Subject: Six-axis arm for our long-reach welding cells

Hello,

We make arc-welding cells and sell them through dealers, who install and service them. For long frames and trailers we need our own floor-mounted, six-axis robot arm. It will mostly weld, with some spraying and light handling. We expect to build 600 a year.

It must carry 6 kg at a reach of 2,008 mm, from the waist axis to the wrist centre. The last three axes must hold 11.8, 9.8 and 5.9 N m. We want at least 130°/s on the three main axes, 250°/s on the wrist axes and ±140° at the waist. It should return to a taught point within ±0.1 mm. When power is cut, the loaded arm must stay where it is.

It bolts to our riser with four M16 screws on a 325 mm square. The riser's top is 420 mm square; parts that stand clear above it may overhang. Our torch mounts centre on a 68 mm rim or a 6 mm bore, and use eight M4 threads on a 56 mm circle and a 4 mm pin. A wire feeder of up to 8 kg sits near the elbow on four M6 threads, 120 by 52 mm apart.

Our cabinet has six 220 V servo amplifiers, 24 V for brakes and the stop circuit. Its cables end in heavy-duty rectangular plugs, sizes 24 B and 16 B.

The shops are dusty, with spatter, at 0 to 45 °C. We need IP54. Dealers have small hoists, so keep the arm under 250 kg. A fitter must be able to change the forearm and wrist without rewiring the rest.

The arm without cabinet should cost us no more than €9,000. We have machining, fabrication and assembly shops, and regular suppliers for mouldings, forgings, castings, gears, springs, sheet metal, rubber, plating, painting and electronics.

Regards,
Head of product, welding cells

# The design

**What two metres ask of the shoulder**

I put the shoulder axis 190 mm ahead of the waist and 510 mm above the floor. The upper arm is 750 mm long. The forearm runs 1,058 mm, set 145 mm across from the elbow axis. Stretched out, that gives 190 + 750 + √(1,058² + 145²) = 2,008 mm. The tool face lies another 140 mm on.

The payload alone is small: 60 N at 1.96 m is 118 N m. The arm's own weight dominates. With links and payload I estimate 651 N m at the shoulder (J2) and 211 N m at the elbow (J3), to be confirmed when the first castings are weighed. The 8 kg feeder sits above the elbow axis. At full stretch the forearm tips 8° forward, which puts the feeder's centre about 40 mm ahead of that axis. It adds 8 × 9.81 × 0.79 = 62 N m, so J2 must hold 713 N m.

A 2.4 kW motor of 7.7 N m on a cycloidal reducer of ratio 121 gives 7.7 × 121 × 0.8 = 745 N m. The reducer is rated at 784. On estimated weights that leaves only 4%, so it isn't shown to be enough: the castings have to be weighed, and the motor's maker has to give its torque at 45 °C.

One way to gain margin is to move the elbow drive down to the shoulder and work the forearm through a parallel link. That takes 14.5 kg off the elbow and 107 N m off J2. But the link adds two more pivots and a bar that sweeps behind the arm. For now I drive the elbow directly; if weight or heat uses up the 4%, the castings must get lighter or the elbow drive must move down.

The elbow's reducer is a smaller one, rated at 412 N m. A motor of 412 / (121 × 0.8) = 4.3 N m would do there. I still use the 7.7 N m motor. The €9,000 aim favours one motor, plug and amplifier size for J1 to J3, and one reducer size for J1 and J2. Dealers also stock fewer spares.

The turret has one cheek, and the arm hangs on its side. A second cheek would need another bearing, bored in line with the reducer. The reducer's own angular-contact bearings have to carry the overhang. Its tilting moment must still be worked out and set against the maker's limit before release.

**Cables round a motor that fills the centre**

At the waist, a hollow reducer with its motor to one side would let the cables straight through. It would also be a different reducer with an extra gear stage. I keep the shoulder's drive and stand its motor on the waist axis, so the harness has to go round.

The riser limits the foot. I make it 375 mm square, with a drum 373 mm across. A cable loop lying flat between pedestal and drum has 83 mm, which allows a 35 mm guarded bundle a bend of only R24. Standing the loop upright gives R68. Its lower run lies on a plastic slide ring. Its upper run needs a floor that gets out of the way of the bend, so it lies on a plastic tray that turns at half the waist's speed. That covers ±165°.

From the turret the harness loops to the upper arm, runs inside it, and loops again to the elbow. Two couplings behind the elbow's side cover part the wrist leads, so the forearm comes off alone. Power and encoder plugs differ in size and can't be crossed.

**A wrist slim enough to enter a frame**

The fork is 104 mm high. My smaller cycloidal reducer is already 159 mm across its flange, so the wrist gets strain-wave units.

J4's motor stands 112 mm beside the forearm axis and drives by belt. That leaves a hollow shaft of 28 mm bore for the wrist cables. This gear set has no output bearing, so the forearm runs in a crossed-roller bearing of 90 × 115 × 13 mm.

The J5 and J6 motors could sit at the elbow and drive through nested shafts. In the fork they cost J3 only 1.3 kg × 9.81 × 0.83 m = 11 N m, and two belts replace the shafts and their bearings. J6 then passes through a pair of mitre gears, so it turns when J5 does and the controller must correct for it.

Rated torques are 39, 22 and 7.8 N m. The J4 and J6 figures are set by the reducers. J5's is set by its motor: 0.32 × 100 × 0.7.

**Castings, and what they ask for**

Base and turret are ductile iron: stiff, cheap, and no load on J2. From the upper arm on, the large housings are A356 aluminium. In iron, at the same walls, they would weigh about 2.6 times as much, and J2 has no room for that.

All are sand castings. At 600 a year a die for parts this large wouldn't pay, and welding up grease rooms and cable ducts would take longer than coring them. Sand asks for draft, mostly 1.2°, and for machining stock on every seat. Each turret reducer seat is cut in one set-up with its motor's pilot, since the input gear rides on the motor shaft.

I use the aluminium as cast, with a yield of 90 MPa. The forearm tube is 90 mm outside and 72 inside, a section modulus of 42,300 mm³. J3's full peak of 1,029 N m stresses it to 24 MPa. The size is there for stiffness. Flat metal parts are laser-cut and small round ones turned, which needs no costly tooling.

Warm aluminium loosens a press fit. The J3 stop pin therefore has a set screw in a groove, and the wrist's idle bearing a snap ring.

**Putting it together and keeping it running**

The input gears go on their motors on the bench. The cable loop is laid in the base, the turret is lowered on to the pedestal and bolted from below, then the shoulder drive and upper arm follow. Elbow and wrist are built aside. The harness is drawn through before the covers close.

Three M12 threads take lifting eyes for a sling. J1 to J3 are zeroed with pins, and J4 to J6 with a two-pin gauge. Grease goes in by nipples, with outlet plugs to set the level. A hand hole in the base reaches the cable loop.

**Check against the brief**

- Reach 2,008 mm: met.
- Payload 6 kg with an 8 kg feeder: to be confirmed by weighing and by the motor's torque at 45 °C. On estimated weights J2 needs 713 of its 745 N m, the tightest margin in the arm.
- Wrist 11.8, 9.8 and 5.9 N m: met, with 39, 22 and 7.8.
- Speed: met. J1 to J3 reach 3,000 rpm / 121 = 148.8°/s against 130; the slowest wrist axis is rated at 280°/s against 250.
- Waist ±140°: met, ±165°.
- Holding without power: met. All six motors have brakes; J2's holds 16 × 121 = 1,936 N m against 713, and J5's 0.32 × 100 = 32 against 9.8.
- ±0.1 mm: to be tested; the wrist belts are part of it.
- Riser, torch and feeder faces, and both plugs: met. The tool flange has the 68 mm rim, 6 mm bore, eight M4 on 56 mm and 4 mm pin hole; the feeder pads have four M6, 120 by 52 mm apart; the sockets are 24 B and 16 B. The foot is 375 mm square, with its holes on 325 mm; the cable neck, connector box, J1 stop, grease nipple and waist rim overhang, at least 4 mm above the riser.
- IP54 and 0 to 45 °C: to be tested. Base drum and turret are drained ducts; box, arm, elbow and forearm are sealed.
- Spatter: open. The harness's outer loops at shoulder and elbow, and the lead ends at the J1 to J4 motors, run bare in the model and need spatter-proof sleeves.
- Under 250 kg: met on estimates. Adding up the links gives about 212 kg, which stands in the specification. The first arm must be weighed.
- Forearm change: met, by the elbow couplings.
- €9,000: not costed; the parts list must be priced before release. Shared motors and reducers, sand castings and laser-cut plate serve it.

Two more weak spots remain. The J2 buffers take the drive's peak and about 43 J, but I estimate 333 J for an unbraked run at full speed and reach. I set the controller to keep J2 between −140° and 65°, 3° short of the buffers, but that limit can fail, so before release each end of J2 needs a mechanical stop that takes the full 333 J. That need is missed: the model doesn't have these stops. One that gives way by 10 mm must push back with 333 / 0.010 = 33 kN on average, on top of the drive's own push, and between bracket and arm there are only 20 mm for it. Its form and place have to be worked out, and whether the turret's brackets, the arm's flanks and the reducer's bearings stand that force. The turret also has heavy bosses on thin walls, so the first casting should be sectioned.

design.py (build123d, millimetres) builds the pieces and their assembly, and ends with product, the parts list, where each made piece names the folder of its shop programs. Its other words: bodies: what moves as one, the first standing still; joins: how the copies of a body hold; joints: a tree, each at 0 in the pose drawn; flexible: thin and springy; couples: gears, screws, belts and cables; cables: drawn only; order: each copy with the way it comes from, and how far; show: about six seconds of the product at work; stands: false if it is held, hung or bolted down; mounted: what a wall, door or bench holds; in_place: wound, tied or threaded where it sits; yearly: how many are made in a year; spec: the ratings, loads, sizes and flows of such a product; lead: screwed in along its way; drives: what moves each axis; tools: tool points with their payload; unit: two parts of one bought reducer or screw. Part 1 of 5:

FILE: design.py
"""Six-axis welding and handling arm, 2008 mm reach, 6 kg payload.

The arm reaches toward -x. The shoulder and elbow motors stand on the near side (-y).
Base and turret are drawn in the floor's frame, every other link about its own axis.
"""

import math
from functools import cache
from typing import NamedTuple

from build123d import *


# ---------------------------------------------------------------- axes and pose
SHOULDER_X, SHOULDER_Z = -190, 510
ARM_LENGTH, ELBOW_OFFSET, FOREARM_LENGTH, HAND_LENGTH = 750, 145, 1058, 140
ARM_LEAN, FOREARM_RISE, WRIST_BEND = 37.5, 30, 90

SHOULDER = Pos(SHOULDER_X, 0, SHOULDER_Z) * Rot(0, ARM_LEAN, 0)
ELBOW = SHOULDER * Pos(0, 0, ARM_LENGTH) * Rot(0, FOREARM_RISE - ARM_LEAN, 0)
WRIST = ELBOW * Pos(-FOREARM_LENGTH, 0, ELBOW_OFFSET)
FLOOR = Location()

# ---------------------------------------------------------------- standard sizes
PITCH = {3: 0.5, 4: 0.7, 5: 0.8, 6: 1, 8: 1.25, 10: 1.5, 12: 1.75}
TAP_DRILL = {3: 2.5, 4: 3.3, 5: 4.2, 6: 5, 8: 6.8, 10: 8.5, 12: 10.2}
CLEAR_DRILL = {3: 3.4, 4: 4.5, 5: 5.5, 6: 6.6, 8: 9, 10: 11, 12: 13.5}
HEAD = {3: 5.5, 4: 7, 5: 8.5, 6: 10, 8: 13, 10: 16, 12: 18}  # ISO 4762
SOCKET = {3: 2.5, 4: 3, 5: 4, 6: 5, 8: 6, 10: 8, 12: 10}
COUNTERBORE = {3: 6.5, 4: 8, 5: 10, 6: 11, 8: 15, 10: 18, 12: 20}
DRILL_POINT = 0.3  # length of a 118 degree point, in diameters
LEAD_IN = 0.5
PILOT_PLAY = 0.04  # comes off every spigot
PRESS = 0.02  # interference of bearing rings and pins
GASKET_T, GASKET_GAP = 1.5, 1.2  # flat gaskets, free and squeezed
BUSH_SQUEEZE = 0.6  # a rubber bush is so much larger than its seat
SEAL_SQUEEZE = 1.2  # a grommet's wall of about 9 gives so much, a small one's half of it, the thick one of an arm port half as much again
NIP = 0.02  # a bearing's ring is so much wider than the room that its fitted shim leaves it
# Each axis is zeroed with the upper arm upright, the forearm level and the flange looking down: J1 to J3 by a pin through two reamed holes,
# J4 to J6 by a gauge with two pins that bridges the joint.
ZERO_PIN, GAUGE_PIN, GAUGE_SPAN = 6, 4, 22
DRAFT = 1.2
SLOPE = math.tan(math.radians(DRAFT))


def up(x, y, z):
    return Plane((x, y, z), (1, 0, 0), (0, 0, 1))


def down(x, y, z):
    return Plane((x, y, z), (1, 0, 0), (0, 0, -1))


def far(x, y, z):
    return Plane((x, y, z), (1, 0, 0), (0, 1, 0))


def near(x, y, z):
    return Plane((x, y, z), (1, 0, 0), (0, -1, 0))


def rear(x, y, z):
    return Plane((x, y, z), (0, 1, 0), (1, 0, 0))


def front(x, y, z):
    return Plane((x, y, z), (0, 1, 0), (-1, 0, 0))


def polar(radius, angle):
    return radius * math.cos(math.radians(angle)), radius * math.sin(math.radians(angle))


def ring(d, count):
    """A bolt circle that straddles the x axis."""
    return tuple(polar(d / 2, (k + 0.5) * 360 / count) for k in range(count))


def corners(width, height, x=0, y=0):
    return tuple((x + i * width / 2, y + j * height / 2) for i, j in ((1, 1), (-1, 1), (-1, -1), (1, -1)))


CENTRE = ((0, 0),)


class Bore(NamedTuple):
    """A stepped bore. The face looks out of the metal; each step is (diameter, depth under the face)."""

    face: Plane
    steps: tuple
    chamfer: float = LEAD_IN

    def lead(self, k):
        """The chamfer at the mouth of a step, where its shoulder has room for one."""
        return self.chamfer if k == 0 or self.steps[k - 1][0] - self.steps[k][0] >= 6 else 0


class Holes(NamedTuple):
    """Drilled holes, which may be tapped, reamed or counterbored."""

    face: Plane
    at: tuple
    d: float
    depth: float
    tap: int = 0
    thread: float = 0
    sink: tuple = ()
    ream: bool = False


def tapped(face, at, m, thread):
    return Holes(face, at, TAP_DRILL[m], thread + 3 * PITCH[m], m, thread)


def tapped_through(face, at, m, wall):
    return Holes(face, at, TAP_DRILL[m], wall + 3.6 * PITCH[m], m, wall + 2 * PITCH[m])


def clearance(face, at, m, wall, sink=0):
    return Holes(face, at, CLEAR_DRILL[m], wall + 1, sink=(COUNTERBORE[m], sink) if sink else ())


def reamed(face, at, d, depth):
    return Holes(face, at, d, depth, ream=True)


def gauge_hole(face):
    return reamed(face, CENTRE, GAUGE_PIN, GAUGE_PIN)


# ---------------------------------------------------------------- bought drives
class Plug(NamedTuple):
    d: float
    length: float
    thread: float
    pitch: float
    thread_length: float


# Power, then encoder. Their threads differ, so that neither fits the other's socket
LARGE_PLUGS = Plug(32, 34, 24, 1.5, 8), Plug(32, 34, 20, 1, 8)
SMALL_PLUGS = Plug(12, 13, 8, 1, 6), Plug(14, 13, 10, 0.75, 6)


class Servo(NamedTuple):
    frame: float
    corner: float
    length: float
    cap_d: float
    cap_length: float
    pilot: float
    circle: float
    screw: int
    shaft: float
    shaft_length: float
    shoulder: float
    key: float
    end_screw: int
    plugs: tuple
    power_at: tuple
    encoder_at: float


LARGE = Servo(130, 10, 130, 82, 36, 110, 145, 8, 22, 58, 6, 6, 6, LARGE_PLUGS, (86, -83), 56)  # 130 frame, J1 to J3
MEDIUM = Servo(60, 5, 88, 54, 21, 50, 70, 5, 14, 30, 8.5, 5, 5, SMALL_PLUGS, (31, -76), 31)  # 60 frame, J4
SMALL = Servo(40, 2, 82, 38, 20, 30, 46, 3, 8, 25, 7.5, 2, 3, SMALL_PLUGS, (21, -68), 21)  # 40 frame, J5 and J6
MOTOR_FLANGE = 14
MOTOR_TO_SEAT = 82  # from a large motor's face to its reducer's flange


class Cycloid(NamedTuple):
    spigot: float
    flange: float
    flange_t: float
    circle: float
    screw: int
    body: float
    output: float
    length: float
    output_circle: float
    output_screw: int
    output_count: int
    disc_t: float
    crank_circle: float


RV80 = Cycloid(190, 222, 15, 206, 8, 50, 160, 60, 118, 12, 12, 11, 72)  # size 80, J1 and J2
RV42 = Cycloid(130, 159, 14, 145, 6, 38, 110, 45, 82, 10, 9, 8, 52)  # size 42, J3
RV_SPIGOT_LENGTH, RV_CASE_SCREWS, RV_RATIO, RV_PINS = 24, 16, 121, 40
RV_DOWEL, RV_PINION, RV_PINION_END, RV_CENTRE = 8, 18, -10, 30
# A pilot centres each output and a diamond pin clocks it. The pin's two lands lie along the bolt circle, so that its hole may stand 0.07 nearer the axis or further from it.
RV_DOWEL_LENGTH, DIAMOND_PLAY, DIAMOND_LAND, DIAMOND_WIDTH = 20, 0.03, 0.2, 0.7  # land and width in diameters
O_RING, O_GROOVE = 2, (3, 1.5)


class StrainWave(NamedTuple):
    pilot: float
    flange: float
    flange_t: float
    circle: float
    screw: int
    count: int
    output: float
    length: float
    output_circle: float
    output_count: int
    ratio: int


SW25 = StrainWave(110, 110, 7, 102, 4, 12, 85, 42, 70, 16, 50)  # size 25, hollow shaft, no output bearing of its own, J4
SW17 = StrainWave(63, 79, 7, 71, 4, 8, 38, 24, 26, 8, 100)  # size 17, input shaft, J5
SW14 = StrainWave(52, 66, 7, 59, 3, 12, 44, 11, 34, 8, 80)  # size 14, J6
SW_OUTPUT_SCREW = 4
SW_OUTPUT_PIN = (3, 8)  # a diamond pin, pressed into the tool flange, which it clocks on the output of J6
HOLLOW_SHAFT, HOLLOW_BORE, HOLLOW_END, HOLLOW_CIRCLE = 40, 28, 21, 34


class Pulley(NamedTuple):
    teeth: int
    bore: float
    hub: float
    key: float
    nose: float = 0

    @property
    def length(self):
        return PULLEY_LENGTH + self.nose

    @property
    def pitch_d(self):
        return self.teeth * BELT_PITCH / math.pi

    @property
    def d(self):
        return self.pitch_d - 2 * BELT_LINE

    @property
    def flange(self):
        return round(self.d + 5)


BELT_PITCH, BELT_LINE, BELT_WIDTH, BELT_BACK = 5, 0.57, 9, 1.6  # HTD 5M
GROOVE_WIDTH, GROOVE_DEPTH = 3.2, 2.2
PULLEY_HUB, PULLEY_FLANGE, PULLEY_FACE, WASHER_T = 5, 1.5, 11.5, 1.52
PULLEY_LENGTH = PULLEY_HUB + PULLEY_FLANGE + PULLEY_FACE
BELT_MIDDLE = PULLEY_HUB + PULLEY_FLANGE + PULLEY_FACE / 2
WRIST_PULLEY, J4_PINION, J4_WHEEL = Pulley(20, SMALL.shaft, 13, SMALL.key), Pulley(24, MEDIUM.shaft, 22, MEDIUM.key, 4), Pulley(36, HOLLOW_SHAFT, 0, 0)
J4_BELT, J5_BELT, J6_BELT = 375, 635, 475  # pitch lengths

# ---------------------------------------------------------------- saddles, brackets and covers
SADDLE_SCREWS, SADDLE_SPAN, SADDLE_RISE, SADDLE_T, SADDLE_WIDTH, SADDLE_LENGTH = 56, 36, 32, 1.52, 16, 68
MAIN_HARNESS, ARM_HARNESS, THICK_LEAD, THIN_LEAD, EARTH_LEAD = 28, 20, 8, 5.5, 3.5  # diameters of the bundles and their leads
SADDLE_HOLES = ((-SADDLE_SCREWS / 2, 0), (SADDLE_SCREWS / 2, 0))
SADDLE_PAD = (SADDLE_LENGTH + 4, SADDLE_WIDTH + 6)
EARTH_BOSS, EARTH_BESIDE = 16, ((SADDLE_LENGTH / 2 + 11, 0),)  # an earth screw's boss, and its place at the end of a saddle's pad
EARTH_NUT = (5, 8, 4.7)  # thread, width across flats and height
EARTH_PAD = (SADDLE_PAD[0] / 2 + EARTH_BESIDE[0][0] + EARTH_BOSS / 2, SADDLE_PAD[1])
EARTH_PAD_AT = ((EARTH_PAD[0] - SADDLE_PAD[0]) / 2, 0)
STIRRUP, STIRRUP_T, STIRRUP_SCREWS, STIRRUP_R = (55, 38), 15.88, 45.5, 2  # a clamp that is narrow enough for the trough of the J1 loop
STIRRUP_HOLES = ((-STIRRUP_SCREWS / 2, 0), (STIRRUP_SCREWS / 2, 0))
STIRRUP_BOLTS = clearance(far(0, STIRRUP[1], STIRRUP_T / 2), STIRRUP_HOLES, 5, STIRRUP[1])
COVER_PLATE, COVER_PLATE_R, COVER_PLATE_T, COVER_PLATE_SCREWS = (94, 114), 4, 6.35, corners(76, 98)  # two on the elbow, one on the base
HAND_HOLE, HAND_HOLE_R = (70, 78), 10
COVER_PLATE_BOLTS = clearance(up(0, 0, COVER_PLATE_T), COVER_PLATE_SCREWS, 4, COVER_PLATE_T)
BRACKET_T, BRACKET_R = 4.76, 5


class Bracket(NamedTuple):
    """A bent angle for a saddle. Its foot lies on z = 0 and points to +x; the saddle sits on the back of its leg, x = 0."""

    foot: float
    leg: float
    width: float
    screws: tuple
    saddle_z: float

    @property
    def saddle(self):
        return front(0, 0, self.saddle_z)

    @property
    def saddle_holes(self):
        return tapped_through(self.saddle, SADDLE_HOLES, 5, BRACKET_T)


ELBOW_BRACKET = Bracket(38, 49, 70, ((28, -22), (28, 22)), 39)  # takes the pull of the J3 loop
ELBOW_BRACKET_BOLTS = clearance(up(0, 0, BRACKET_T), ELBOW_BRACKET.screws, 6, BRACKET_T)

# ---------------------------------------------------------------- base
FOOT, FOOT_T, FOOT_R, FOOT_EDGE, FOOT_PAD, FOOT_RELIEF, FOOT_BLEND = 375, 28, 18, 2, 84, 4, 3
ANCHOR_SQUARE, ANCHOR_D, ANCHOR_SEAT = 325, 18, 32
DRUM_R, DRUM_BORE_R, BASE_TOP = 186.5, 175, 172
GUSSET_ANGLE, GUSSET_TOP, GUSSET_LOW, GUSSET_HIGH = 36, 153, (206, 18), (39, 150)  # (distance of the nose's centre, its radius)
BASE_FLOOR, FLOOR_RIBS, FLOOR_RIB_T, FLOOR_ROUND = (28, 36), 12, 8, 3  # ribs under the floor tie the pedestal to the foot
PEDESTAL_R, PEDESTAL_BORE_R, PEDESTAL_WEB, PILOT_DEPTH = (92, 90), (82, 79), 22, 5  # radii at the bottom and the top
NECK_END, NECK_WIDTH, NECK_TOP, NECK_Z, NECK_BORE = 245, 112, 135, 70, 56
NECK_SCREWS, NECK_WALL, NECK_END_WALL = corners(84, 92), 10, 24
SERVICE_Y, SERVICE_PAD, SERVICE_Z = 191, (118, 148), 71  # the far side's flat for hand hole and stop, its width and top, and the hand hole's height
# J1 is filled and drained from below, by a grease line that runs under the floor to a union in the far side.
DRAIN_EXTENSION, DRAIN_DROP, DRAIN_TUBE, DRAIN_SPAN = 60, 17, 6, (10, SERVICE_Y + 2)
UNION_THREAD, UNION_FLATS, UNION_LENGTH = (12, 10), 14, 16
RIM_Z = BASE_TOP + 2
J1_OUTPUT_Z = RIM_Z - RV80.length
# The J1 stop is a finger of soft steel that reaches into the groove under the turret's rim, where a lug meets it 3 degrees past the range.
# The drive's peak, 10 kN, doesn't bend it. A run at full speed and reach, 380 J, bends it over at 760 N m by 29 degrees: the turret
# is at rest by 173 degrees, within the harness's length, and the stop is renewed from outside.
J1_RANGE, J2_RANGE, J3_RANGE, OVERRUN = 165, (-140, 65), (-75, 110), 3
J1_STOP_BAR, J1_STOP_FINGER, J1_STOP_T, J1_STOP_Z, J1_STOP_SCREWS = (96, 26), (22, 52), 19.05, 133, ((-35, 0), (35, 0))
J1_ZERO_X, ZERO_BOSS = 202, (48, 20)
# The J1 loop is a round bundle in a coiled guard, bent into an upright U. It rolls in a ring-shaped trough, between the loop guide and the drum's taped bore:
# its lower run lies on the slide ring, its upper one on the loop tray. The bend is R68.
LOOP_R, LOOP_GUARD, LOOP_CLAMP, LOOP_BEND = 145, 35, 90, 190  # radius of the runs, the guard's diameter, the angle of both clamps and that at which the bend begins
LOOP_GUIDE_R, LOOP_GUIDE_T, LOOP_GUIDE_TOP, LOOP_FOOT_T = 114, 1.21, BASE_TOP - 3, 3.04
# The tray is a ring that turns on the guide's collar. The bend passes through its window, between a shoe and a lip, and takes it along at half the speed of J1.
TRAY_R, TRAY_T, TRAY_TURN, LOOP_COLLAR_R = (117, 170), 5, LOOP_BEND + 20, 122
TRAY_WINDOW, TRAY_RIM, TRAY_TONGUE, TRAY_RELIEF = 100, 124, 30, 3  # the window's length and inner edge, the width of shoe and lip, and the relief at their roots
TRAY_SHOE, TRAY_LIP = (44, 90), (5, 150)  # inside radius and angle
KEY_PASSAGE = 11  # notches in the tray and a gap in the collar let a key reach the upper clamp's screws from the hand hole
# Four keepers under the tray centre it on the guide and hook under the collar.
KEEPER_NECK, KEEPER_FLANGE, KEEPER_PLAY, KEEPERS = (10, 4), (26, 4), 1, 4  # diameters and heights
KEEPER_HEIGHT, KEEPER_CIRCLE = KEEPER_NECK[1] + KEEPER_FLANGE[1], 2 * (LOOP_GUIDE_R + LOOP_GUIDE_T + KEEPER_PLAY) + KEEPER_FLANGE[0]
KEEPER_SCREW, KEEPER_HEAD, KEEPER_SINK = (4, 20), (8.96, 2.5), 9.4  # ISO 10642: thread and length, head and socket; its countersink
KEEPER_NUT = (7, 3.2, 5)  # ISO 10511: width across flats, their height, and the height with the insert
TRAY_BOLTS = clearance(up(0, 0, TRAY_T), ring(KEEPER_CIRCLE, KEEPERS), KEEPER_SCREW[0], TRAY_T)
SLIDE_RING_T, SLIDE_TAPE, SLIDE_TAPE_ARC = 1.5, (0.5, 130), (105, 340)
SLIDE_RING, SLIDE_Z = (PEDESTAL_R[0] + FLOOR_ROUND + 1.5, DRUM_BORE_R - FLOOR_ROUND - 1.5), BASE_FLOOR[1] + SLIDE_RING_T
SLIDE_NOTCH = ((-14, LOOP_GUIDE_R), (42, LOOP_GUIDE_R), (42, DRUM_R), (-14, DRUM_R))  # round the pads of clamp and earth screw
CLAMP_PAD, CLAMP_PAD_T = (STIRRUP[0] + 1, SADDLE_PAD[1]), 3
BASE_CLAMP = up(*polar(LOOP_R, LOOP_CLAMP), BASE_FLOOR[1] + CLAMP_PAD_T).rotated((0, 0, LOOP_CLAMP))

ANCHOR_HOLES = Holes(up(0, 0, FOOT_T), corners(ANCHOR_SQUARE, ANCHOR_SQUARE), ANCHOR_D, FOOT_T + 4)
ANCHOR_SEATS = [Bore(up(x, y, FOOT_T), ((ANCHOR_SEAT, 2),), 0) for x, y in ANCHOR_HOLES.at]
BASE_DOWELS = reamed(down(0, 0, 0), ((-174, -132), (-174, 132)), 10, FOOT_T + 2)
BASE_DRAINS = Holes(up(0, 0, BASE_FLOOR[1]), corners(250, 120), 6.6, 14)
BASE_SIDE_HOLES = [tapped(side(0, way * (DRUM_R - 1), 35), ((-89, 0), (89, 0)), 10, 12) for side, way in ((near, -1), (far, 1))]
BASE_PILOT = Bore(up(0, 0, J1_OUTPUT_Z + PILOT_DEPTH), ((RV80.output, PILOT_DEPTH),))
BASE_BOLT_FACE = Bore(down(0, 0, J1_OUTPUT_Z - PEDESTAL_WEB - 3), ((142, 3),), 0)
BASE_BOLTS = clearance(down(0, 0, J1_OUTPUT_Z - PEDESTAL_WEB), ring(RV80.output_circle, RV80.output_count), RV80.output_screw, PEDESTAL_WEB)
BASE_DOWEL = reamed(up(0, 0, J1_OUTPUT_Z), ((RV80.output_circle / 2, 0),), RV_DOWEL, 12)
BASE_VENT = tapped_through(BASE_BOLTS.face, CENTRE, 6, PEDESTAL_WEB)
DRAIN_AXIS = far(0, 0, BASE_VENT.face.origin.Z - DRAIN_EXTENSION - DRAIN_DROP)
DRAIN_HOLE = tapped(DRAIN_AXIS.offset(SERVICE_Y), CENTRE, UNION_THREAD[0], UNION_THREAD[1] + 3)._replace(depth=SERVICE_Y - PEDESTAL_BORE_R[1])
J1_GREASE = tapped(up(0, 0, UNION_LENGTH), CENTRE, 6, 7.5)
BASE_COVER_HOLES = tapped(far(0, SERVICE_Y, SERVICE_Z).rotated((0, 90, 0)), COVER_PLATE_SCREWS, 4, 9)
J1_STOP_HOLES = tapped_through(far(0, SERVICE_Y, J1_STOP_Z), J1_STOP_SCREWS, 10, SERVICE_Y - DRUM_BORE_R + 5)
J1_STOP_BOLTS = clearance(up(0, 0, J1_STOP_T), J1_STOP_SCREWS, 10, J1_STOP_T)
BASE_ZERO = reamed(up(J1_ZERO_X, 0, BASE_TOP), CENTRE, ZERO_PIN, 12)
BASE_CLAMP_HOLES = tapped_through(BASE_CLAMP, STIRRUP_HOLES, 5, BASE_CLAMP.origin.Z - BASE_FLOOR[0])
BASE_EARTH = BASE_CLAMP_HOLES._replace(at=((18, -28),))  # behind the hand hole
LOOP_GUIDE_HOLES = tapped_through(up(0, 0, BASE_FLOOR[1]), ring(210, 3), 5, BASE_FLOOR[1] - BASE_FLOOR[0])
NECK_PASSAGE = Bore(rear(NECK_END, 0, NECK_Z), ((NECK_BORE, NECK_END_WALL + 1),))
NECK_HOLES = tapped(NECK_PASSAGE.face, NECK_SCREWS, 6, 16)

# ---------------------------------------------------------------- connector box
BOX_WIDTH, BOX_HEIGHT, BOX_DEPTH, BOX_R, BOX_EDGE, BOX_WALL, BOX_FLOOR, BOX_BOSS = 280, 130, 73, 7, 4, 5, 9, 13
NECK_GASKET = (104, 112, 6)  # width, height and corner radius
BOX_X = NECK_END + GASKET_GAP
BOX_PLACE = rear(BOX_X, 0, NECK_Z).location
BOX_PLATE_T = 4.76
PLATE_SCREWS = (*corners(BOX_WIDTH - 18, BOX_HEIGHT - 18), *corners(180, BOX_HEIGHT - 18))
BOX_PASSAGE = Bore(down(0, 0, 0), ((NECK_BORE, BOX_FLOOR + 1),))
BOX_BOLTS = clearance(up(0, 0, BOX_FLOOR), NECK_SCREWS, 6, BOX_FLOOR, 2)
BOX_LID_HOLES = tapped(up(0, 0, BOX_DEPTH), PLATE_SCREWS, 5, 11)
GASKET_WINDOW, GASKET_R = (BOX_WIDTH - 32, BOX_HEIGHT - 30), 6
PLATE_PLACE = BOX_PLACE * Pos(0, 0, BOX_DEPTH + GASKET_GAP)


class Housing(NamedTuple):
    """A heavy-duty panel housing with two locking levers, and its place on the plate."""

    flange: tuple
    window: tuple
    holes: tuple
    at: tuple


HAN_FLANGE_T, HAN_HEIGHT, HAN_BACK, HAN_LEVERS, HAN_PITCH = 5, 29, 14, 57, 64
POWER_SOCKET = Housing((142, 43), (108, 35), (130, 32), (0, HAN_PITCH / 2))  # size 24 B
SIGNAL_SOCKET = Housing((115, 43), (82, 35), (103, 32), (0, -HAN_PITCH / 2))  # size 16 B
SOCKETS = (POWER_SOCKET, SIGNAL_SOCKET)
SOCKET_HOLES = tapped_through(up(0, 0, BOX_PLATE_T), tuple(p for socket in SOCKETS for p in corners(*socket.holes, *socket.at)), 4, BOX_PLATE_T)
PLATE_EARTH = tapped_through(down(100, 0, 0), CENTRE, 5, BOX_PLATE_T)  # for an earth stud: a sealed screw from outside, with lug and nut inside
# Battery, board and earth lugs stand on bosses of the floor, whose holes are blind.
MOUNT_Z, MOUNT_WALL = BOX_FLOOR + 6, 2.5
BOARD_SIZE, BOARD_HOLES, BOARD_T, BOARD_AT = (56, 40), corners(48, 32), 1.6, (96, 16)
BOARD_PLUGS = ((-13, -8), (-13, 8), (14, 0))  # battery, spare battery, encoders
BATTERY, BATTERY_PAD, BATTERY_AT = (SADDLE_SPAN - 4, 52, 29), 12, (-104, 0)  # the foam pad is squeezed to 9
EARTH_AT, EARTH_PITCH, EARTH_POINTS = (58, -28), 20, 4  # a row of bosses, one for each earth lead
BOARD_MOUNT = tapped(up(*BOARD_AT, MOUNT_Z), BOARD_HOLES, 3, 8)
BATTERY_MOUNT = tapped(up(*BATTERY_AT, MOUNT_Z).rotated((0, 0, 90)), SADDLE_HOLES, 5, 8)
EARTH_MOUNT = tapped(up(*EARTH_AT, MOUNT_Z), tuple((k * EARTH_PITCH, 0) for k in range(EARTH_POINTS)), 5, 9)
BOX_MOUNTS = (BOARD_MOUNT, BATTERY_MOUNT, EARTH_MOUNT)

# ---------------------------------------------------------------- turret
RIM_R, RIM_T, RIM_RISE, RIM_RECESS = 225, 21, 3, (187, 216, 14)
DECK, TURRET_WALL = (224, 234), 10
FLARE, FLARE_R = ((0, 184), (0, 306), (-118, 458), (-118, 514)), 100  # the line on which the drum leans forward
FLAT_Y, LEDGE_Z, LEDGE_BLEND, FLAT_ROUND, WALL_TOP, BACK_SLOPE = 132, 234, 8, 25, 364, ((72, 364), (121, 278))
BARREL_R, BARREL_Y, BARREL_EDGE, MOTOR_BOSS_R = 120, (-14, 60), 9, 90
SKIRT_EDGE = ((-100, WALL_TOP), (-74, 371), (-56, 388), (-42, 414), (-29, 445), (-14, 482), (-2, 510))
ARM_CLEARANCE, ARM_NOTCH = (131, 103), ((-117, 372), (-240, 262), (-240, 372))  # where the upper arm swings past
WEB_T, RIB_X, RIB_T = 12, (-143, -86), (9, 12)
RIB_EDGE = ((-10, 404), (-21, 379), (-45, WALL_TOP))  # the front rib sweeps out under the barrel
BUTTRESS_Y, BUTTRESS_TOP = (75, 85), ((-92, 410), (-52, 470), (10, 470), (82, WALL_TOP))
MARK_BLOCK, MARK_Y, MARK_TOP, MARK_GROOVE = 68, (22, 57), 656, 16
SUMP_Y, SUMP_Z, SUMP_PLUG_AT, SUMP_RECESS = (-16, 20), (382, 416), (-208, 408), (18, 5)  # the block under the barrel, with the sunk plug that drains J2
LUG, LUG_Z = ((-198, -20), (-214, -142), (-152, -142), (-152, -20)), (331, 361)
EYE_X, EYE_Y, EYE_R, EYE_TOP = 58, 115, 16, 369
FAR_EYE_X = 72  # a DIN 580 M12 eye, 54 across, turns clear of the rear buffer's pillar
LID_SIZE, LID_R, LID_T, LID_EDGE, LID_SCREWS, LID_AT, LID_WINDOW = (128, 110), 14, 9.53, 3, corners(100, 80), (-46, 305), (76, 60)
TUBE_R = 113
MOTOR_PAD = (4, 66)  # its height, and its reach toward rib and buttress
J1_MOTOR_Z, J2_MOTOR_Y = RIM_Z + MOTOR_TO_SEAT, BARREL_Y[1] - MOTOR_TO_SEAT
DECK_HOLE, DECK_HOLE_AT = 44, (145, 0)
TURRET_CLAMP = down(*polar(LOOP_R, LOOP_CLAMP), DECK[0] - CLAMP_PAD_T).rotated((0, 0, LOOP_CLAMP))
# The flanks of the upper arm land on two polyurethane buffers, 3 degrees past each end of J2.
BUFFER_D, BUFFER_HEIGHT, BUFFER_PLATE, BUFFER_STUD, BUFFER_Y = 50, 20, 3, (10, 16), 128
BUFFER_BOSS = (52, 16, 46)  # its width, and its depth at the tip and at the root
FLANK_POINTS = ((-113, 98, 9.5), (102, 145, 12))  # across and along the arm, and the flank's slope there
PILLAR_FOOT = (-50, 40)  # of the rear buffer's pillar, on the far wall
LID_FACE = near(LID_AT[0], -FLAT_Y - 2, LID_AT[1])
TURRET_SADDLE = far(20, FLAT_Y + 4, 300).rotated((0, 90, 0))
TURRET_PAD = (2 * EARTH_BESIDE[0][0] + EARTH_BOSS, SADDLE_PAD[1])  # with an earth screw at each end


def reducer_seat(face, rv, recess=0):
    """The spigot bore of a cycloidal reducer, under a recess for its flange if that is sunk."""
    return Bore(face, (*([(rv.flange + 3, recess)] if recess else []), (rv.spigot, recess + RV_SPIGOT_LENGTH + 0.1)))


def motor_seat(face):
    """The step for a large motor's O-ring, and the mouth of its pilot."""
    return Bore(face, ((LARGE.pilot + 2 * O_GROOVE[0], O_GROOVE[1]), (LARGE.pilot, 4)))


def motor_pilot(seat, depth):
    """A large motor's pilot, which is cut through the reducer's seat, in line with it, from that depth on."""
    return Bore(seat.offset(-depth), ((LARGE.pilot, MOTOR_TO_SEAT - depth + 4),), 0)


def flank(across, along, slope):
    """Where a J2 buffer touches the upper arm, in the arm's frame; its x lies along the arm."""
    side, (x, z) = math.copysign(1, across), polar(1, slope)
    return Plane((across, BUFFER_Y, along), (-side * z, 0, x), (side * x, -SLOPE, z))


def buffer_seat(limit, point):
    """The face under a J2 buffer, which has the mould's draft."""
    arm, face = Pos(SHOULDER_X, 0, SHOULDER_Z) * Rot(0, limit + math.copysign(OVERRUN, limit), 0), flank(*point).offset(BUFFER_HEIGHT)
    return Plane(arm * Plane(face.origin, face.x_dir, -face.z_dir).location)


BUFFER_HOLES = [tapped(buffer_seat(*end), CENTRE, BUFFER_STUD[0], BUFFER_STUD[1] + 2.5) for end in zip(J2_RANGE, FLANK_POINTS)]
J1_SEAT = reducer_seat(down(0, 0, RIM_Z), RV80)
J2_SEAT = reducer_seat(far(SHOULDER_X, BARREL_Y[1], SHOULDER_Z), RV80)
J1_CASE_HOLES, J2_CASE_HOLES = (tapped(s.face, ring(RV80.circle, RV_CASE_SCREWS), RV80.screw, 18) for s in (J1_SEAT, J2_SEAT))
J1_MOTOR_PILOT, J2_MOTOR_PILOT = motor_seat(up(0, 0, J1_MOTOR_Z)), motor_seat(near(SHOULDER_X, J2_MOTOR_Y, SHOULDER_Z))
J1_MOTOR_HOLES, J2_MOTOR_HOLES = (tapped(p.face, ring(LARGE.circle, 4), LARGE.screw, 19) for p in (J1_MOTOR_PILOT, J2_MOTOR_PILOT))
DECK_PASSAGE = Bore(up(*DECK_HOLE_AT, DECK[1] + 3), ((DECK_HOLE, DECK[1] - DECK[0] + 4),))
DECK_DRAINS = Holes(up(0, 0, DECK[1]), (*corners(180, 200), (-160, 0), (-120, -30)), 6.6, 16)
LID_HOLES = tapped(LID_FACE, LID_SCREWS, 4, 9)
LID_BOLTS = clearance(up(0, 0, LID_T), LID_SCREWS, 4, LID_T, 4.5)
EYE_HOLES = tapped(up(0, 0, EYE_TOP), ((EYE_X, -EYE_Y), (FAR_EYE_X, EYE_Y)), 12, 22)
TURRET_SADDLE_HOLES = tapped(TURRET_SADDLE, SADDLE_HOLES, 5, 10)
TURRET_EARTH = tapped(TURRET_SADDLE, tuple((end * EARTH_BESIDE[0][0], 0) for end in (1, -1)), 5, 10)
FRONT_EYE_HOLE = tapped(up(SHOULDER_X + 18, sum(MARK_Y) / 2, MARK_TOP), CENTRE, 12, 22)  # with the two rear eyes it surrounds the centre of mass, for a three-leg sling
TURRET_CLAMP_HOLES = tapped(TURRET_CLAMP, STIRRUP_HOLES[:1], 5, 8.5), tapped_through(TURRET_CLAMP, STIRRUP_HOLES[1:], 5, LEDGE_Z - TURRET_CLAMP.origin.Z)
J1_ZERO = reamed(down(J1_ZERO_X, 0, RIM_Z + RIM_RECESS[2]), CENTRE, ZERO_PIN, RIM_T - RIM_RECESS[2] + RIM_RISE + 2)
J2_ZERO_R = 136
J2_ZERO = reamed(far(SHOULDER_X, MARK_Y[1], SHOULDER_Z + J2_ZERO_R), CENTRE, ZERO_PIN, MARK_Y[1] - MARK_Y[0] - 4)
SUMP_HOLE = tapped_through(near(SUMP_PLUG_AT[0], SUMP_Y[0] + SUMP_RECESS[1], SUMP_PLUG_AT[1]), CENTRE, 6, 15)
J1_ROOM, J2_ROOM = ((84, 32), (102, 36), (102, 50)), ((84, 32), (108, 36), (108, 62))  # (radius, depth) round the grease rooms
J1_MOTOR_BORE, J2_MOTOR_BORE = motor_pilot(J1_SEAT.face, J1_ROOM[-1][1] - 1), motor_pilot(J2_SEAT.face, J2_ROOM[-1][1] - 1)
GREASE_AT = (75, -26)  # beside each large motor, where a grease gun passes its plug
J1_OUTLET = tapped_through(J1_MOTOR_PILOT.face, (GREASE_AT,), 6, J1_MOTOR_Z - DECK[0])  # vent and level hole; it opens 29 above the reducer's spur gears
J2_GREASE = tapped_through(J2_MOTOR_PILOT.face, (GREASE_AT,), 6, MOTOR_TO_SEAT - J2_ROOM[-1][1])
J2_OUTLET_AT = (82, 55)  # vent and level hole, in the barrel's face behind the motor
J2_OUTLET = tapped_through(near(SHOULDER_X, BARREL_Y[0], SHOULDER_Z), (J2_OUTLET_AT,), 6, BARREL_Y[1] - BARREL_Y[0] - J2_ROOM[-1][1])

# ---------------------------------------------------------------- upper arm
ARM_PARTING, ARM_WALL = 126, 10
# half width, near face, far face, near and far corner radius, at even steps from shoulder to elbow
ARM_ROWS = ((121, 112, 182, 12, 44), (113, 112, 185, 12, 38), (94, 110, 186, 14, 26), (80, 103, 185, 18, 20), (72, 95, 183, 20, 20),
            (70, 90, 179, 20, 20), (74, 90, 176, 20, 20), (80, 92, 175, 20, 22), (84, 94, 173, 20, 24))
HUB_R, HUB_Y, HUB_ROUND, HUB_NOSE = 127, (BARREL_Y[1] + 2, 184), 44, (122, 16)
HUB_CUP_R, HUB_POCKET_R, HUB_WEB = 114, 84, 22
ELBOW_R, ELBOW_Y = 98, (-55, 70)
TOP_HUB_R, TOP_HUB_Y, TOP_HUB_ROUND, TOP_POCKET_R, TOP_WEB = 90, (ELBOW_Y[1] + 2, 175), 22, 62, 20
J3_SEAT_Y = 50
J2_OUTPUT_Y, J3_OUTPUT_Y = BARREL_Y[1] + RV80.length, J3_SEAT_Y + RV42.length
ARM_MARK_X, ARM_MARK_Z = (-40, 5), (-142, -107)
ARM_MARK_WEB, J3_ZERO_AT = 25, (-8, -102)  # a web ties the mark block to the hub, and takes the zero pin that comes through the elbow's block
ARM_PORT_D, ARM_PORT_BOSS, ARM_PORT_WALL = 56, 72, 14  # the core's two prints, through which the harness runs in and out by split seals
ARM_PORTS = [Bore(face, ((ARM_PORT_D, ARM_PORT_WALL + 1),)) for face in (far(0, 188, 255), far(0, 180, 535))]
FLANK_PAD = (80, 70, 18)  # the wall is so thick behind the places where the J2 buffers touch
# A buffered pin on the elbow meets the arm's mark block 3 degrees past the upper end of J3, and a lug on its hub 3 degrees past the lower.
# The pin is of soft steel, with a thick foot and a neck that stands free in a well. The drive's peak, 9 kN, doesn't bend it. A run at full speed, 132 J,
# bends the neck by 7 mm at 24 kN at most, which the foot passes to its boss at 80 MPa; the pin is then drawn by its thread and renewed.
STOP_R, STOP_D, STOP_HEIGHT, STOP_BOSS = 113, 40, 18, (56, 100)  # the pin's circle, its buffer, and the diameter and length of its boss
STOP_NECK, STOP_NECK_ROUND, STOP_SUNK, STOP_FOOT, STOP_WELL = 20, 4, 26, (30, 70), 35
# A set screw from the elbow's back stands in a groove round the foot and keeps the pin in, since the warm aluminium lets go of its light press fit.
STOP_SCREW, STOP_SCREW_TIP, STOP_SCREW_SOCKET = (6, 12), 4, (3, 3.5)  # ISO 4026: thread and length, flat point, and the socket's width and depth
STOP_GROOVE_AT, STOP_GROOVE_D, STOP_GROOVE_WIDTH, STOP_GROOVE_RAMP = 75, 28, 6, 2  # its place counts from the boss's face
STOP_ANGLE = J3_RANGE[1] + OVERRUN - 90 + math.degrees(math.asin((ARM_MARK_X[1] + STOP_D / 2) / STOP_R))
ARM_LUG, ARM_LUG_ANGLE = (126, 18, 38), STOP_ANGLE - J3_RANGE[0] + OVERRUN + math.degrees(math.asin(STOP_D / 2 / STOP_R))  # its reach, and its width at tip and root
ARM_SADDLES = (far(0, 190, 150), far(0, 180, 636))

J2_PILOT = Bore(near(0, J2_OUTPUT_Y - PILOT_DEPTH, 0), ((RV80.output, PILOT_DEPTH),))
J3_PILOT = Bore(near(0, J3_OUTPUT_Y - PILOT_DEPTH, ARM_LENGTH), ((RV42.output, PILOT_DEPTH),))
J2_BOLT_FACE = Bore(far(0, J2_OUTPUT_Y + HUB_WEB + 3, 0), ((146, 3),), 0)
J3_BOLT_FACE = Bore(far(0, J3_OUTPUT_Y + TOP_WEB + 3, ARM_LENGTH), ((106, 3),), 0)
J2_BOLTS = clearance(far(0, J2_OUTPUT_Y + HUB_WEB, 0), ring(RV80.output_circle, RV80.output_count), RV80.output_screw, HUB_WEB)
J3_BOLTS = clearance(far(0, J3_OUTPUT_Y + TOP_WEB, ARM_LENGTH), ring(RV42.output_circle, RV42.output_count), RV42.output_screw, TOP_WEB)
J2_DOWEL = reamed(near(0, J2_OUTPUT_Y, 0), ((RV80.output_circle / 2, 0),), RV_DOWEL, 12)
J3_DOWEL = reamed(near(0, J3_OUTPUT_Y, ARM_LENGTH), ((RV42.output_circle / 2, 0),), RV_DOWEL, 12)
VENT_BOSS = 22  # left standing in the middle of each hub
J2_VENT, J3_VENT = (tapped_through(seat.face, CENTRE, 6, web + seat.steps[0][1] + PILOT_DEPTH) for seat, web in ((J2_BOLT_FACE, HUB_WEB), (J3_BOLT_FACE, TOP_WEB)))
ARM_TOOLING_PADS = ((-68, 68), (68, 68), (0, -ARM_LENGTH - 72))  # level with the lower saddle
ARM_TOOLING_HOLES = Holes(J2_PILOT.face, ((-95, 0), (95, 0)), 6.6, 72)
ARM_MARK_HOLES = tapped(near(0, TOP_HUB_Y[0], ARM_LENGTH), ((-30, -129), (-22, -122), (-14, -122), (-3, -129)), 4, 8)
ARM_SADDLE_HOLES = [tapped(face, SADDLE_HOLES, 5, 10) for face in ARM_SADDLES]
ARM_EARTH = tapped(ARM_SADDLES[0], EARTH_BESIDE, 5, 10)
ARM_ZERO = reamed(near(0, ARM_ROWS[2][1], J2_ZERO_R), CENTRE, ZERO_PIN, 12)
J3_ZERO = reamed(ARM_MARK_HOLES.face, (J3_ZERO_AT,), GAUGE_PIN, 10)

# ---------------------------------------------------------------- elbow
J3_MOTOR_Y, RECESS_R, RECESS_FLAT, RECESS_CORNER, RECESS_LEDGE = J3_SEAT_Y - MOTOR_TO_SEAT, 91, -68, 10, 7
ELBOW_HALF, ELBOW_WALL, ELBOW_EDGE, ELBOW_TOP, ELBOW_BACK = 50, 7, 7, 205, 120
ELBOW_SIDE = ((-157, 86), (-85, 12), (88, 12), (ELBOW_BACK, 72), (ELBOW_BACK, ELBOW_TOP), (-157, ELBOW_TOP))
FLANGE_R, J4_FACE, J4_SEAT_X, J4_WALL = 70, -195, -146, 9
# The forearm runs in a crossed-roller bearing of its own. Forearm and payload tilt it with 160 N m at rest and 830 N m at the peak of J3; it bears 2400 N m.
# Its outer ring is pressed into the housing and clamped by a steel cap. The cap is drawn free: the screws spring its rim across the gap on to the housing, which keeps it from dishing further.
J4_BEARING, J4_BEARING_Z = (90, 115, 13), 25.5  # its place counts from the reducer's seat
J4_CAP_T, J4_CAP_GAP, J4_CAP_SCREWS = 8.9, 0.1, ring(128, 12)
J4_END, J4_GREASE_X = J4_FACE + J4_CAP_T + J4_CAP_GAP, -162
BLOCK_X, BLOCK_HALF, BLOCK_R = (-166, -115), 61, 10
WEDGE_Y, WEDGE_HALF, WEDGE_ROOM = -148, (54, 44), 36
J4_PLATE_X, J4_PLATE, J4_PLATE_T, J4_PLATE_SCREWS = -113, (72, 88), 6.35, corners(52, 72)
J4_MOTOR_Y = -112  # the centre distance of the 375 mm belt
BELT_WALL = 5  # between the cored belt room and the motor's pad; the belt runs 3.5 clear of it when it lies against its flange
ELBOW_MARK_X, ELBOW_MARK_Y, ELBOW_MARK_Z = (-30, 18), (56, 67), -107
ELBOW_LID_Z, SIDE_LID_AT = 140, (-53, 56, 151)  # the far side's cover gives a hand its way to the J4 belt
COUPLING_D, COUPLING_LENGTH, COUPLING_X, COUPLING_PITCH = (16, 13), 56, -72, 17  # where the wrist harness is parted; power and encoders differ in size
FEEDER_RAIL, FEEDER_Z, FEEDER_SCREWS = (20, 76), ELBOW_TOP + 3, (120, 52)  # two pads on top for a wire feeder or valve block
BRACKET_SEAT, BRACKET_PAD = far(65, ELBOW_HALF + 3, 165), (30, 64)
SLOT_TRAVEL = 3  # for belt tension
J4_PLATE_TAPS = tapped_through(up(0, 0, J4_PLATE_T), ring(MEDIUM.circle, 4), MEDIUM.screw, J4_PLATE_T)

J3_SEAT = reducer_seat(far(0, ELBOW_Y[1], 0), RV42, ELBOW_Y[1] - J3_SEAT_Y)
J3_CASE_HOLES = tapped(far(0, J3_SEAT_Y, 0), ring(RV42.circle, RV_CASE_SCREWS), RV42.screw, 18)
J3_MOTOR_WALL = 24
RECESS_MOUTH = Bore(near(0, ELBOW_Y[0], 0), ((2 * RECESS_R, RECESS_LEDGE),), 0)  # the flat side of the motor's recess ends a little under the barrel's rim
J3_MOTOR_PILOT, J3_MOTOR_BORE = motor_seat(near(0, J3_MOTOR_Y, 0)), motor_pilot(J3_CASE_HOLES.face, MOTOR_TO_SEAT - J3_MOTOR_WALL - 1)

J3_MOTOR_HOLES = tapped(J3_MOTOR_PILOT.face, ring(LARGE.circle, 4), LARGE.screw, 19)
J3_GREASE = tapped_through(J3_MOTOR_PILOT.face, (GREASE_AT,), 6, J3_MOTOR_WALL)
J3_OUTLET_AT = (72, 36)  # vent and level hole, behind the motor
J3_OUTLET = J3_GREASE._replace(at=(J3_OUTLET_AT,))
J4_SEAT = Bore(front(J4_END, 0, ELBOW_OFFSET), ((J4_BEARING[1] - PRESS, J4_SEAT_X - J4_END - J4_BEARING_Z), (SW25.pilot, J4_SEAT_X - J4_END), (66, J4_SEAT_X - J4_END + J4_WALL + 1)))
J4_CAP_HOLES = tapped(J4_SEAT.face, J4_CAP_SCREWS, 4, 13)
J4_GREASE, J4_OUTLET = (tapped_through(face, CENTRE, 6, FLANGE_R - SW25.pilot / 2) for face in (far(J4_GREASE_X, FLANGE_R, ELBOW_OFFSET), up(J4_GREASE_X, 0, ELBOW_OFFSET + FLANGE_R)))
J4_GAUGE_X = -181
ELBOW_GAUGE = gauge_hole(up(J4_GAUGE_X, 0, ELBOW_OFFSET + FLANGE_R))
STOP_X, STOP_Z = polar(STOP_R, STOP_ANGLE)
STOP_END = STOP_SUNK + STOP_FOOT[1]
STOP_SEAT = Bore(far(STOP_X, ELBOW_Y[1], STOP_Z), ((STOP_WELL, STOP_SUNK - STOP_NECK_ROUND), (STOP_FOOT[0] - PRESS, STOP_END), (STOP_FOOT[0] - 5, STOP_BOSS[1] + 1)))
STOP_THREAD = tapped(up(0, 0, STOP_HEIGHT), CENTRE, 8, 12)
STOP_SCREW_AXIS = rear(STOP_X, ELBOW_Y[1] - STOP_GROOVE_AT, STOP_Z)
STOP_SCREW_HOLE = tapped_through(STOP_SCREW_AXIS.offset(STOP_BOSS[0] / 2), CENTRE, STOP_SCREW[0], (STOP_BOSS[0] - STOP_FOOT[0]) / 2)
FEEDER_HOLES = tapped(up(0, 0, FEEDER_Z), corners(*FEEDER_SCREWS), 6, 13)
BRACKET_HOLES = tapped(BRACKET_SEAT, ELBOW_BRACKET.screws, 6, 13)
J4_CASE_HOLES = tapped_through(front(J4_SEAT_X, 0, ELBOW_OFFSET), ring(SW25.circle, SW25.count), SW25.screw, J4_WALL)
J4_MOTOR_PASSAGE = Bore(rear(J4_PLATE_X, J4_MOTOR_Y, ELBOW_OFFSET), ((54, 9),))
J4_PLATE_HOLES = tapped(J4_MOTOR_PASSAGE.face, J4_PLATE_SCREWS, 4, 9)
ELBOW_LID_HOLES, SIDE_LID_HOLES = (tapped(face, COVER_PLATE_SCREWS, 4, 8) for face in (rear(ELBOW_BACK, 0, ELBOW_LID_Z), far(*SIDE_LID_AT).rotated((0, 90, 0))))
COUPLING_SADDLE = far(SIDE_LID_AT[0], -SADDLE_RISE / 2, SIDE_LID_AT[2]).rotated((0, 90, 0))
COUPLING_SADDLE_HOLES = tapped(COUPLING_SADDLE, SADDLE_HOLES, 5, 11)
BLANK_HOLE, LEAD_HOLE, SMALL_LEAD_HOLE = 32, 44, 16  # each hole lets a plug through beside the leads that are in it
SIGHT_DEPTH = 13
SIGHT_HOLE = Bore(up(-139, J4_MOTOR_Y, ELBOW_OFFSET + WEDGE_ROOM - 4 + ELBOW_WALL + SIGHT_DEPTH),  # over the pinion: the belt is held open, seen to seat and tried for tension here
                  ((BLANK_HOLE + 6, SIGHT_DEPTH), (BLANK_HOLE, SIGHT_DEPTH + ELBOW_WALL + 1)), 0)
NECK_HOLE = Bore(near(-97, -ELBOW_HALF, 70), ((BLANK_HOLE, ELBOW_WALL + 1),), 0)
J4_LEAD_HOLES = [Bore(near(J4_PLATE_X + J4_PLATE_T + x, -ELBOW_HALF, ELBOW_OFFSET), ((SMALL_LEAD_HOLE, ELBOW_WALL + 1),))
                 for x in (-MEDIUM.power_at[1], MEDIUM.length + MEDIUM.cap_length / 2 + 1)]
J3_LEAD_HOLE = Bore(near(80, -ELBOW_HALF, 102), ((LEAD_HOLE, ELBOW_WALL + 1),))
HARNESS_HOLE = Bore(far(45, ELBOW_HALF, BRACKET_SEAT.origin.Z), ((DECK_HOLE, ELBOW_WALL + 1),))
ELBOW_ZERO = reamed(far(J3_ZERO_AT[0], ELBOW_MARK_Y[1], J3_ZERO_AT[1]), CENTRE, GAUGE_PIN, ELBOW_MARK_Y[1] - ELBOW_MARK_Y[0] + 2)
J4_MARK_HOLES = tapped(down(0, 0, ELBOW_OFFSET - FLANGE_R), ((-177, 0), (-161, 0)), 3, 5)

# ---------------------------------------------------------------- forearm
HUB_T, HUB_BOSS, SEAL_WIDTH = 14, 95, 8  # boss and seal
TUBE_START, TUBE_LENGTH, TUBE_OUTER_R, TUBE_BORE_R = J4_FACE - 1 - HUB_T, 223, 45, 36
FLANGE_T, FLANGE_CONE, FLANGE_ROUND, FLANGE_CIRCLE, FLANGE_SCREWS, FLANGE_SEAT = 21, 38, 15, 122, 8, 19
SCALLOP_D, SCALLOP_CIRCLE, SCALLOP_WIDTH = 47, 151, 15
SPIGOT_D, SPIGOT_PLAY, SPIGOT_LENGTH, FLANGE_DOWEL = 80, 0.09, 4, 6
FLANGE_BOLTS, FLANGE_DOWEL_AT = ring(FLANGE_CIRCLE, FLANGE_SCREWS), ((FLANGE_CIRCLE / 2, 0),)
GUIDE_D, GUIDE_BORE, GUIDE_LENGTH, GUIDE_COLLAR = 26, 21, 98, (46, 3)
GUIDE_BOLTS = clearance(up(0, 0, GUIDE_COLLAR[1]), ring(37, 3), 3, GUIDE_COLLAR[1])
GUIDE_HOLES = tapped(up(0, 0, -SPIGOT_LENGTH - 1), GUIDE_BOLTS.at, 3, 7)
SLEEVE_WEB, SLEEVE_SHOULDER, SLEEVE_HOLE = 3, (96, 4.5), 32  # the steel sleeve that carries the J4 bearing over the reducer's output
SLEEVE_BOLTS = clearance(up(0, 0, SW25.length + SLEEVE_WEB), ring(SW25.output_circle, SW25.output_count), SW_OUTPUT_SCREW, SLEEVE_WEB)
J4_CAP_BOLTS = clearance(up(0, 0, J4_SEAT_X - J4_FACE), J4_CAP_SCREWS, 4, J4_CAP_T, 4.5)
HUB_SHIM_T, HUB_SHIM_D = 1, J4_BEARING[0] - 1  # the shim between sleeve and hub is ground to the measured parts, so that the hub nips the bearing's inner ring
HUB_WEB_Z = TUBE_START - (J4_SEAT_X - SW25.length - SLEEVE_WEB - HUB_SHIM_T)  # from the hub's face to that shim
HUB_GAUGE = gauge_hole(near(0, -FLANGE_R, TUBE_START - J4_GAUGE_X + GAUGE_SPAN))
HUB_BOLTS = clearance(up(0, 0, -SPIGOT_LENGTH - 1), SLEEVE_BOLTS.at, SW_OUTPUT_SCREW, -HUB_WEB_Z - SPIGOT_LENGTH - 1, 4.5)
HUB_HOLES = tapped_through(up(0, 0, 0), FLANGE_BOLTS, 6, HUB_T)
HUB_DOWEL = reamed(up(0, 0, 0), FLANGE_DOWEL_AT, FLANGE_DOWEL - PRESS, 9)
TUBE_BOLTS = clearance(down(0, 0, 0), FLANGE_BOLTS, 6, FLANGE_SEAT)
FORK_SCREW = 8  # a long 5 mm bit passes through these threads to the M6 screws of the other flange
TUBE_HOLES = tapped_through(up(0, 0, TUBE_LENGTH), FLANGE_BOLTS, FORK_SCREW, FLANGE_SEAT)
TUBE_DOWELS = [reamed(holes.face, FLANGE_DOWEL_AT, FLANGE_DOWEL - tight, 9) for holes, tight in ((TUBE_BOLTS, 0), (TUBE_HOLES, PRESS))]

FORK_END = FOREARM_LENGTH + TUBE_START - TUBE_LENGTH
FORK_R, FORK_HALF, FORK_GAP, FORK_THROAT, COVER_CENTRES = 52, 60, 44, 140, 281
FORK_BLOCK_HALF, FORK_BLOCK_END, FORK_BLOCK_R, FORK_NECK_X, FORK_NECK_R, FORK_TAIL = 48, 388, 64, 412, 47, 45
FORK_WALL, FORK_LEDGE, FORK_WINDOW, FORK_POCKET = 8, FORK_HALF - SMALL.shoulder, ((160, 306), 44), ((154, 310), 68)
FORK_BUSH = (2 * TUBE_BORE_R + 4, FORK_BLOCK_END + 4, 20)  # diameter, place and length of the bush that ends the harness's twist
DIMPLE_AT, DIMPLE_R = (416, 56, -38), 25
J5_MOTOR_X, J6_MOTOR_X = ((belt - WRIST_PULLEY.teeth * BELT_PITCH) / 2 for belt in (J5_BELT, J6_BELT))
WRIST_PLATE, PLATE_T, WRIST_PLATE_SCREWS = (52, 66), 3.04, corners(30, 56)
WRIST_PLATE_BOLTS = clearance(up(0, 0, PLATE_T), ring(SMALL.circle, 4), SMALL.screw, PLATE_T)
COVER_SCREWS = ((-45, 0), *((x, z) for x in (37, 137, 237) for z in (-42, 42)), (COVER_CENTRES + 45, 0))
COVER_R, COVER_FLANGE, COVER_DOME_R, COVER_HEIGHT, COVER_ROUND, COVER_ROOM_R, COVER_WALL = 51, 8, 44, 27, 13, 35, 4
CARTRIDGE_D, CARTRIDGE_FLANGE, CARTRIDGE_CIRCLE, CARTRIDGE_SPAN, CARTRIDGE_SEAT = 35, 51, 43, (28, FORK_HALF), 55
SHIM_T, END_FLOAT = 0.46, 0.05  # a shim of 0.3 to 0.76 is chosen for each mitre gear, to set the backlash
SHIM_SEAT = CARTRIDGE_SEAT - SHIM_T
BEARING_6900, BEARING_6807 = (10, 22, 6), (CARTRIDGE_D, 47, 7)

FORK_SOCKET = Bore(rear(FORK_END, 0, 0), ((SPIGOT_D, SPIGOT_LENGTH + 1),))
FORK_BOLTS = clearance(FORK_SOCKET.face, FLANGE_BOLTS, FORK_SCREW, FLANGE_SEAT)
FORK_DOWEL = reamed(FORK_SOCKET.face, FLANGE_DOWEL_AT, FLANGE_DOWEL, 9)
J5_SEAT = Bore(near(0, -FORK_HALF, 0), ((SW17.flange + 1, SW17.flange_t), (SW17.pilot, FORK_HALF - FORK_GAP + 1)))
J5_CASE_HOLES = tapped_through(J5_SEAT.face.offset(-SW17.flange_t), ring(SW17.circle, SW17.count), SW17.screw, FORK_HALF - SW17.flange_t - FORK_GAP)
IDLE_SEAT = Bore(far(0, FORK_HALF, 0), ((CARTRIDGE_FLANGE + 1, FORK_HALF - SHIM_SEAT), (CARTRIDGE_D, FORK_HALF - FORK_GAP + 1)))
IDLE_HOLES = tapped_through(far(0, SHIM_SEAT, 0), ring(CARTRIDGE_CIRCLE, 4), 4, SHIM_SEAT - FORK_GAP)
FORK_COVER_HOLES = [tapped(seat.face, COVER_SCREWS, 4, 9) for seat in (J5_SEAT, IDLE_SEAT)]
J5_PLATE_HOLES = tapped(near(J5_MOTOR_X, -FORK_LEDGE, 0), WRIST_PLATE_SCREWS, 4, 9)
J6_PLATE_HOLES = tapped(far(J6_MOTOR_X, FORK_LEDGE, 0), WRIST_PLATE_SCREWS, 4, 9)
FORK_GAUGE = gauge_hole(up(0, (FORK_GAP + FORK_HALF) / 2, FORK_R))
COVER_RECESS = Bore(down(0, 0, 0), ((SW17.flange + 1, 4.6),))
COVER_BOLTS = clearance(up(0, 0, COVER_HEIGHT), COVER_SCREWS, 4, COVER_HEIGHT, COVER_HEIGHT - COVER_FLANGE + 1)

# ---------------------------------------------------------------- wrist body and flange
KNUCKLE_R, KNUCKLE_HALF, SNOUT_R, SNOUT_END, NOSE_R = 47, 42, 41, -90, 33
J6_SEAT_Z, PAD_WIDTH, PAD_END, HEEL = -113, 48, -62, (50, 30, 26)
GEAR_ROOM, GEAR_ROOM_END = 43, -23
# Four dowels, pressed into the wrist body on the bench, slide into the reducer's reamed output face and carry the torque of J5: 120 MPa of shear at its peak of 54 N m.
# The heads of the eight screws bear on a steel ring, which also shuts the dowels in.
J5_DOWEL, J5_DOWELS_AT = (3, 10), tuple(polar(16, 90 * k) for k in range(4))
J5_RING, J5_RING_T = (12, GEAR_ROOM - 1), 2.28
J5_OUTPUT_Y = -FORK_HALF + SW17.flange_t + SW17.length
J5_PILOT = Bore(near(0, -KNUCKLE_HALF, 0), ((SW17.pilot + 3, KNUCKLE_HALF + J5_OUTPUT_Y - 3), (SW17.output, KNUCKLE_HALF + J5_OUTPUT_Y)))
# The idle bearing floats on its inner ring. Its outer ring lies between a shoulder and a snap ring SB 47, since the warm aluminium lets go of it.
SNAP_RING, SNAP_RING_GAP = (48.5, 2.3, 1.5), 30  # its free diameter, width and thickness, and the angle of its gap
SNAP_GROOVE_D, SNAP_GROOVE_WIDTH, SNAP_LAND = 48.2, 1.6, 2
IDLE_SUNK = SNAP_LAND + SNAP_GROOVE_WIDTH
GEAR_BORE = Bore(far(0, KNUCKLE_HALF, 0), ((BEARING_6807[1] - PRESS, IDLE_SUNK + BEARING_6807[2]), (GEAR_ROOM, KNUCKLE_HALF - GEAR_ROOM_END)))
J5_BOLTS = clearance(far(0, GEAR_ROOM_END, 0), ring(SW17.output_circle, SW17.output_count), SW_OUTPUT_SCREW, GEAR_ROOM_END - J5_OUTPUT_Y)
J5_DOWEL_HOLES = reamed(near(0, J5_OUTPUT_Y, 0), J5_DOWELS_AT, J5_DOWEL[0] - PRESS, J5_BOLTS.depth)
J6_SEAT = Bore(down(0, 0, J6_SEAT_Z), ((SW14.pilot, -SHIM_SEAT - J6_SEAT_Z), (CARTRIDGE_D, -10 - J6_SEAT_Z)))
J6_CASE_HOLES = tapped(J6_SEAT.face, ring(SW14.circle, SW14.count), SW14.screw, 8)
J6_CARTRIDGE_HOLES = tapped(down(0, 0, -SHIM_SEAT), ring(CARTRIDGE_CIRCLE, 4), 4, 9)
MITRE_GREASE, MITRE_OUTLET = (tapped_through(face, CENTRE, 6, KNUCKLE_R - GEAR_ROOM / 2) for face in (up(0, 12, KNUCKLE_R), rear(KNUCKLE_R, -10, 0)))
NOSE_GAUGE_Z = -103
WRIST_GAUGES = gauge_hole(up(0, FORK_GAUGE.face.origin.Y - GAUGE_SPAN, KNUCKLE_R)), gauge_hole(far(0, NOSE_R, NOSE_GAUGE_Z))
CARTRIDGE_BOLTS = clearance(up(0, 0, FORK_HALF), ring(CARTRIDGE_CIRCLE, 4), 4, FORK_HALF - CARTRIDGE_SEAT)
CARTRIDGE_SHOULDER = 19
MITRE_MODULE, MITRE_TEETH, MITRE_FACE, MITRE_SPAN, MITRE_HUB, MITRE_PIN_Z, MITRE_PIN = 1.5, 20, 7, (10, 26), 18, 22, 3
MITRE_SPIRAL, MITRE_LEAD = 35, 160
SHAFT_COLLAR, SHAFT_END, KEY_SPAN = 13, FORK_HALF + PULLEY_LENGTH - 0.5, (63, 75)
SHAFT_END_HOLE = tapped(up(0, 0, SHAFT_END), CENTRE, 3, 8)
SHAFT_PIN_HOLE = reamed(far(0, SMALL.shaft / 2, MITRE_PIN_Z), CENTRE, MITRE_PIN - PRESS, SMALL.shaft + 1)
KEY_SINK = 1.2
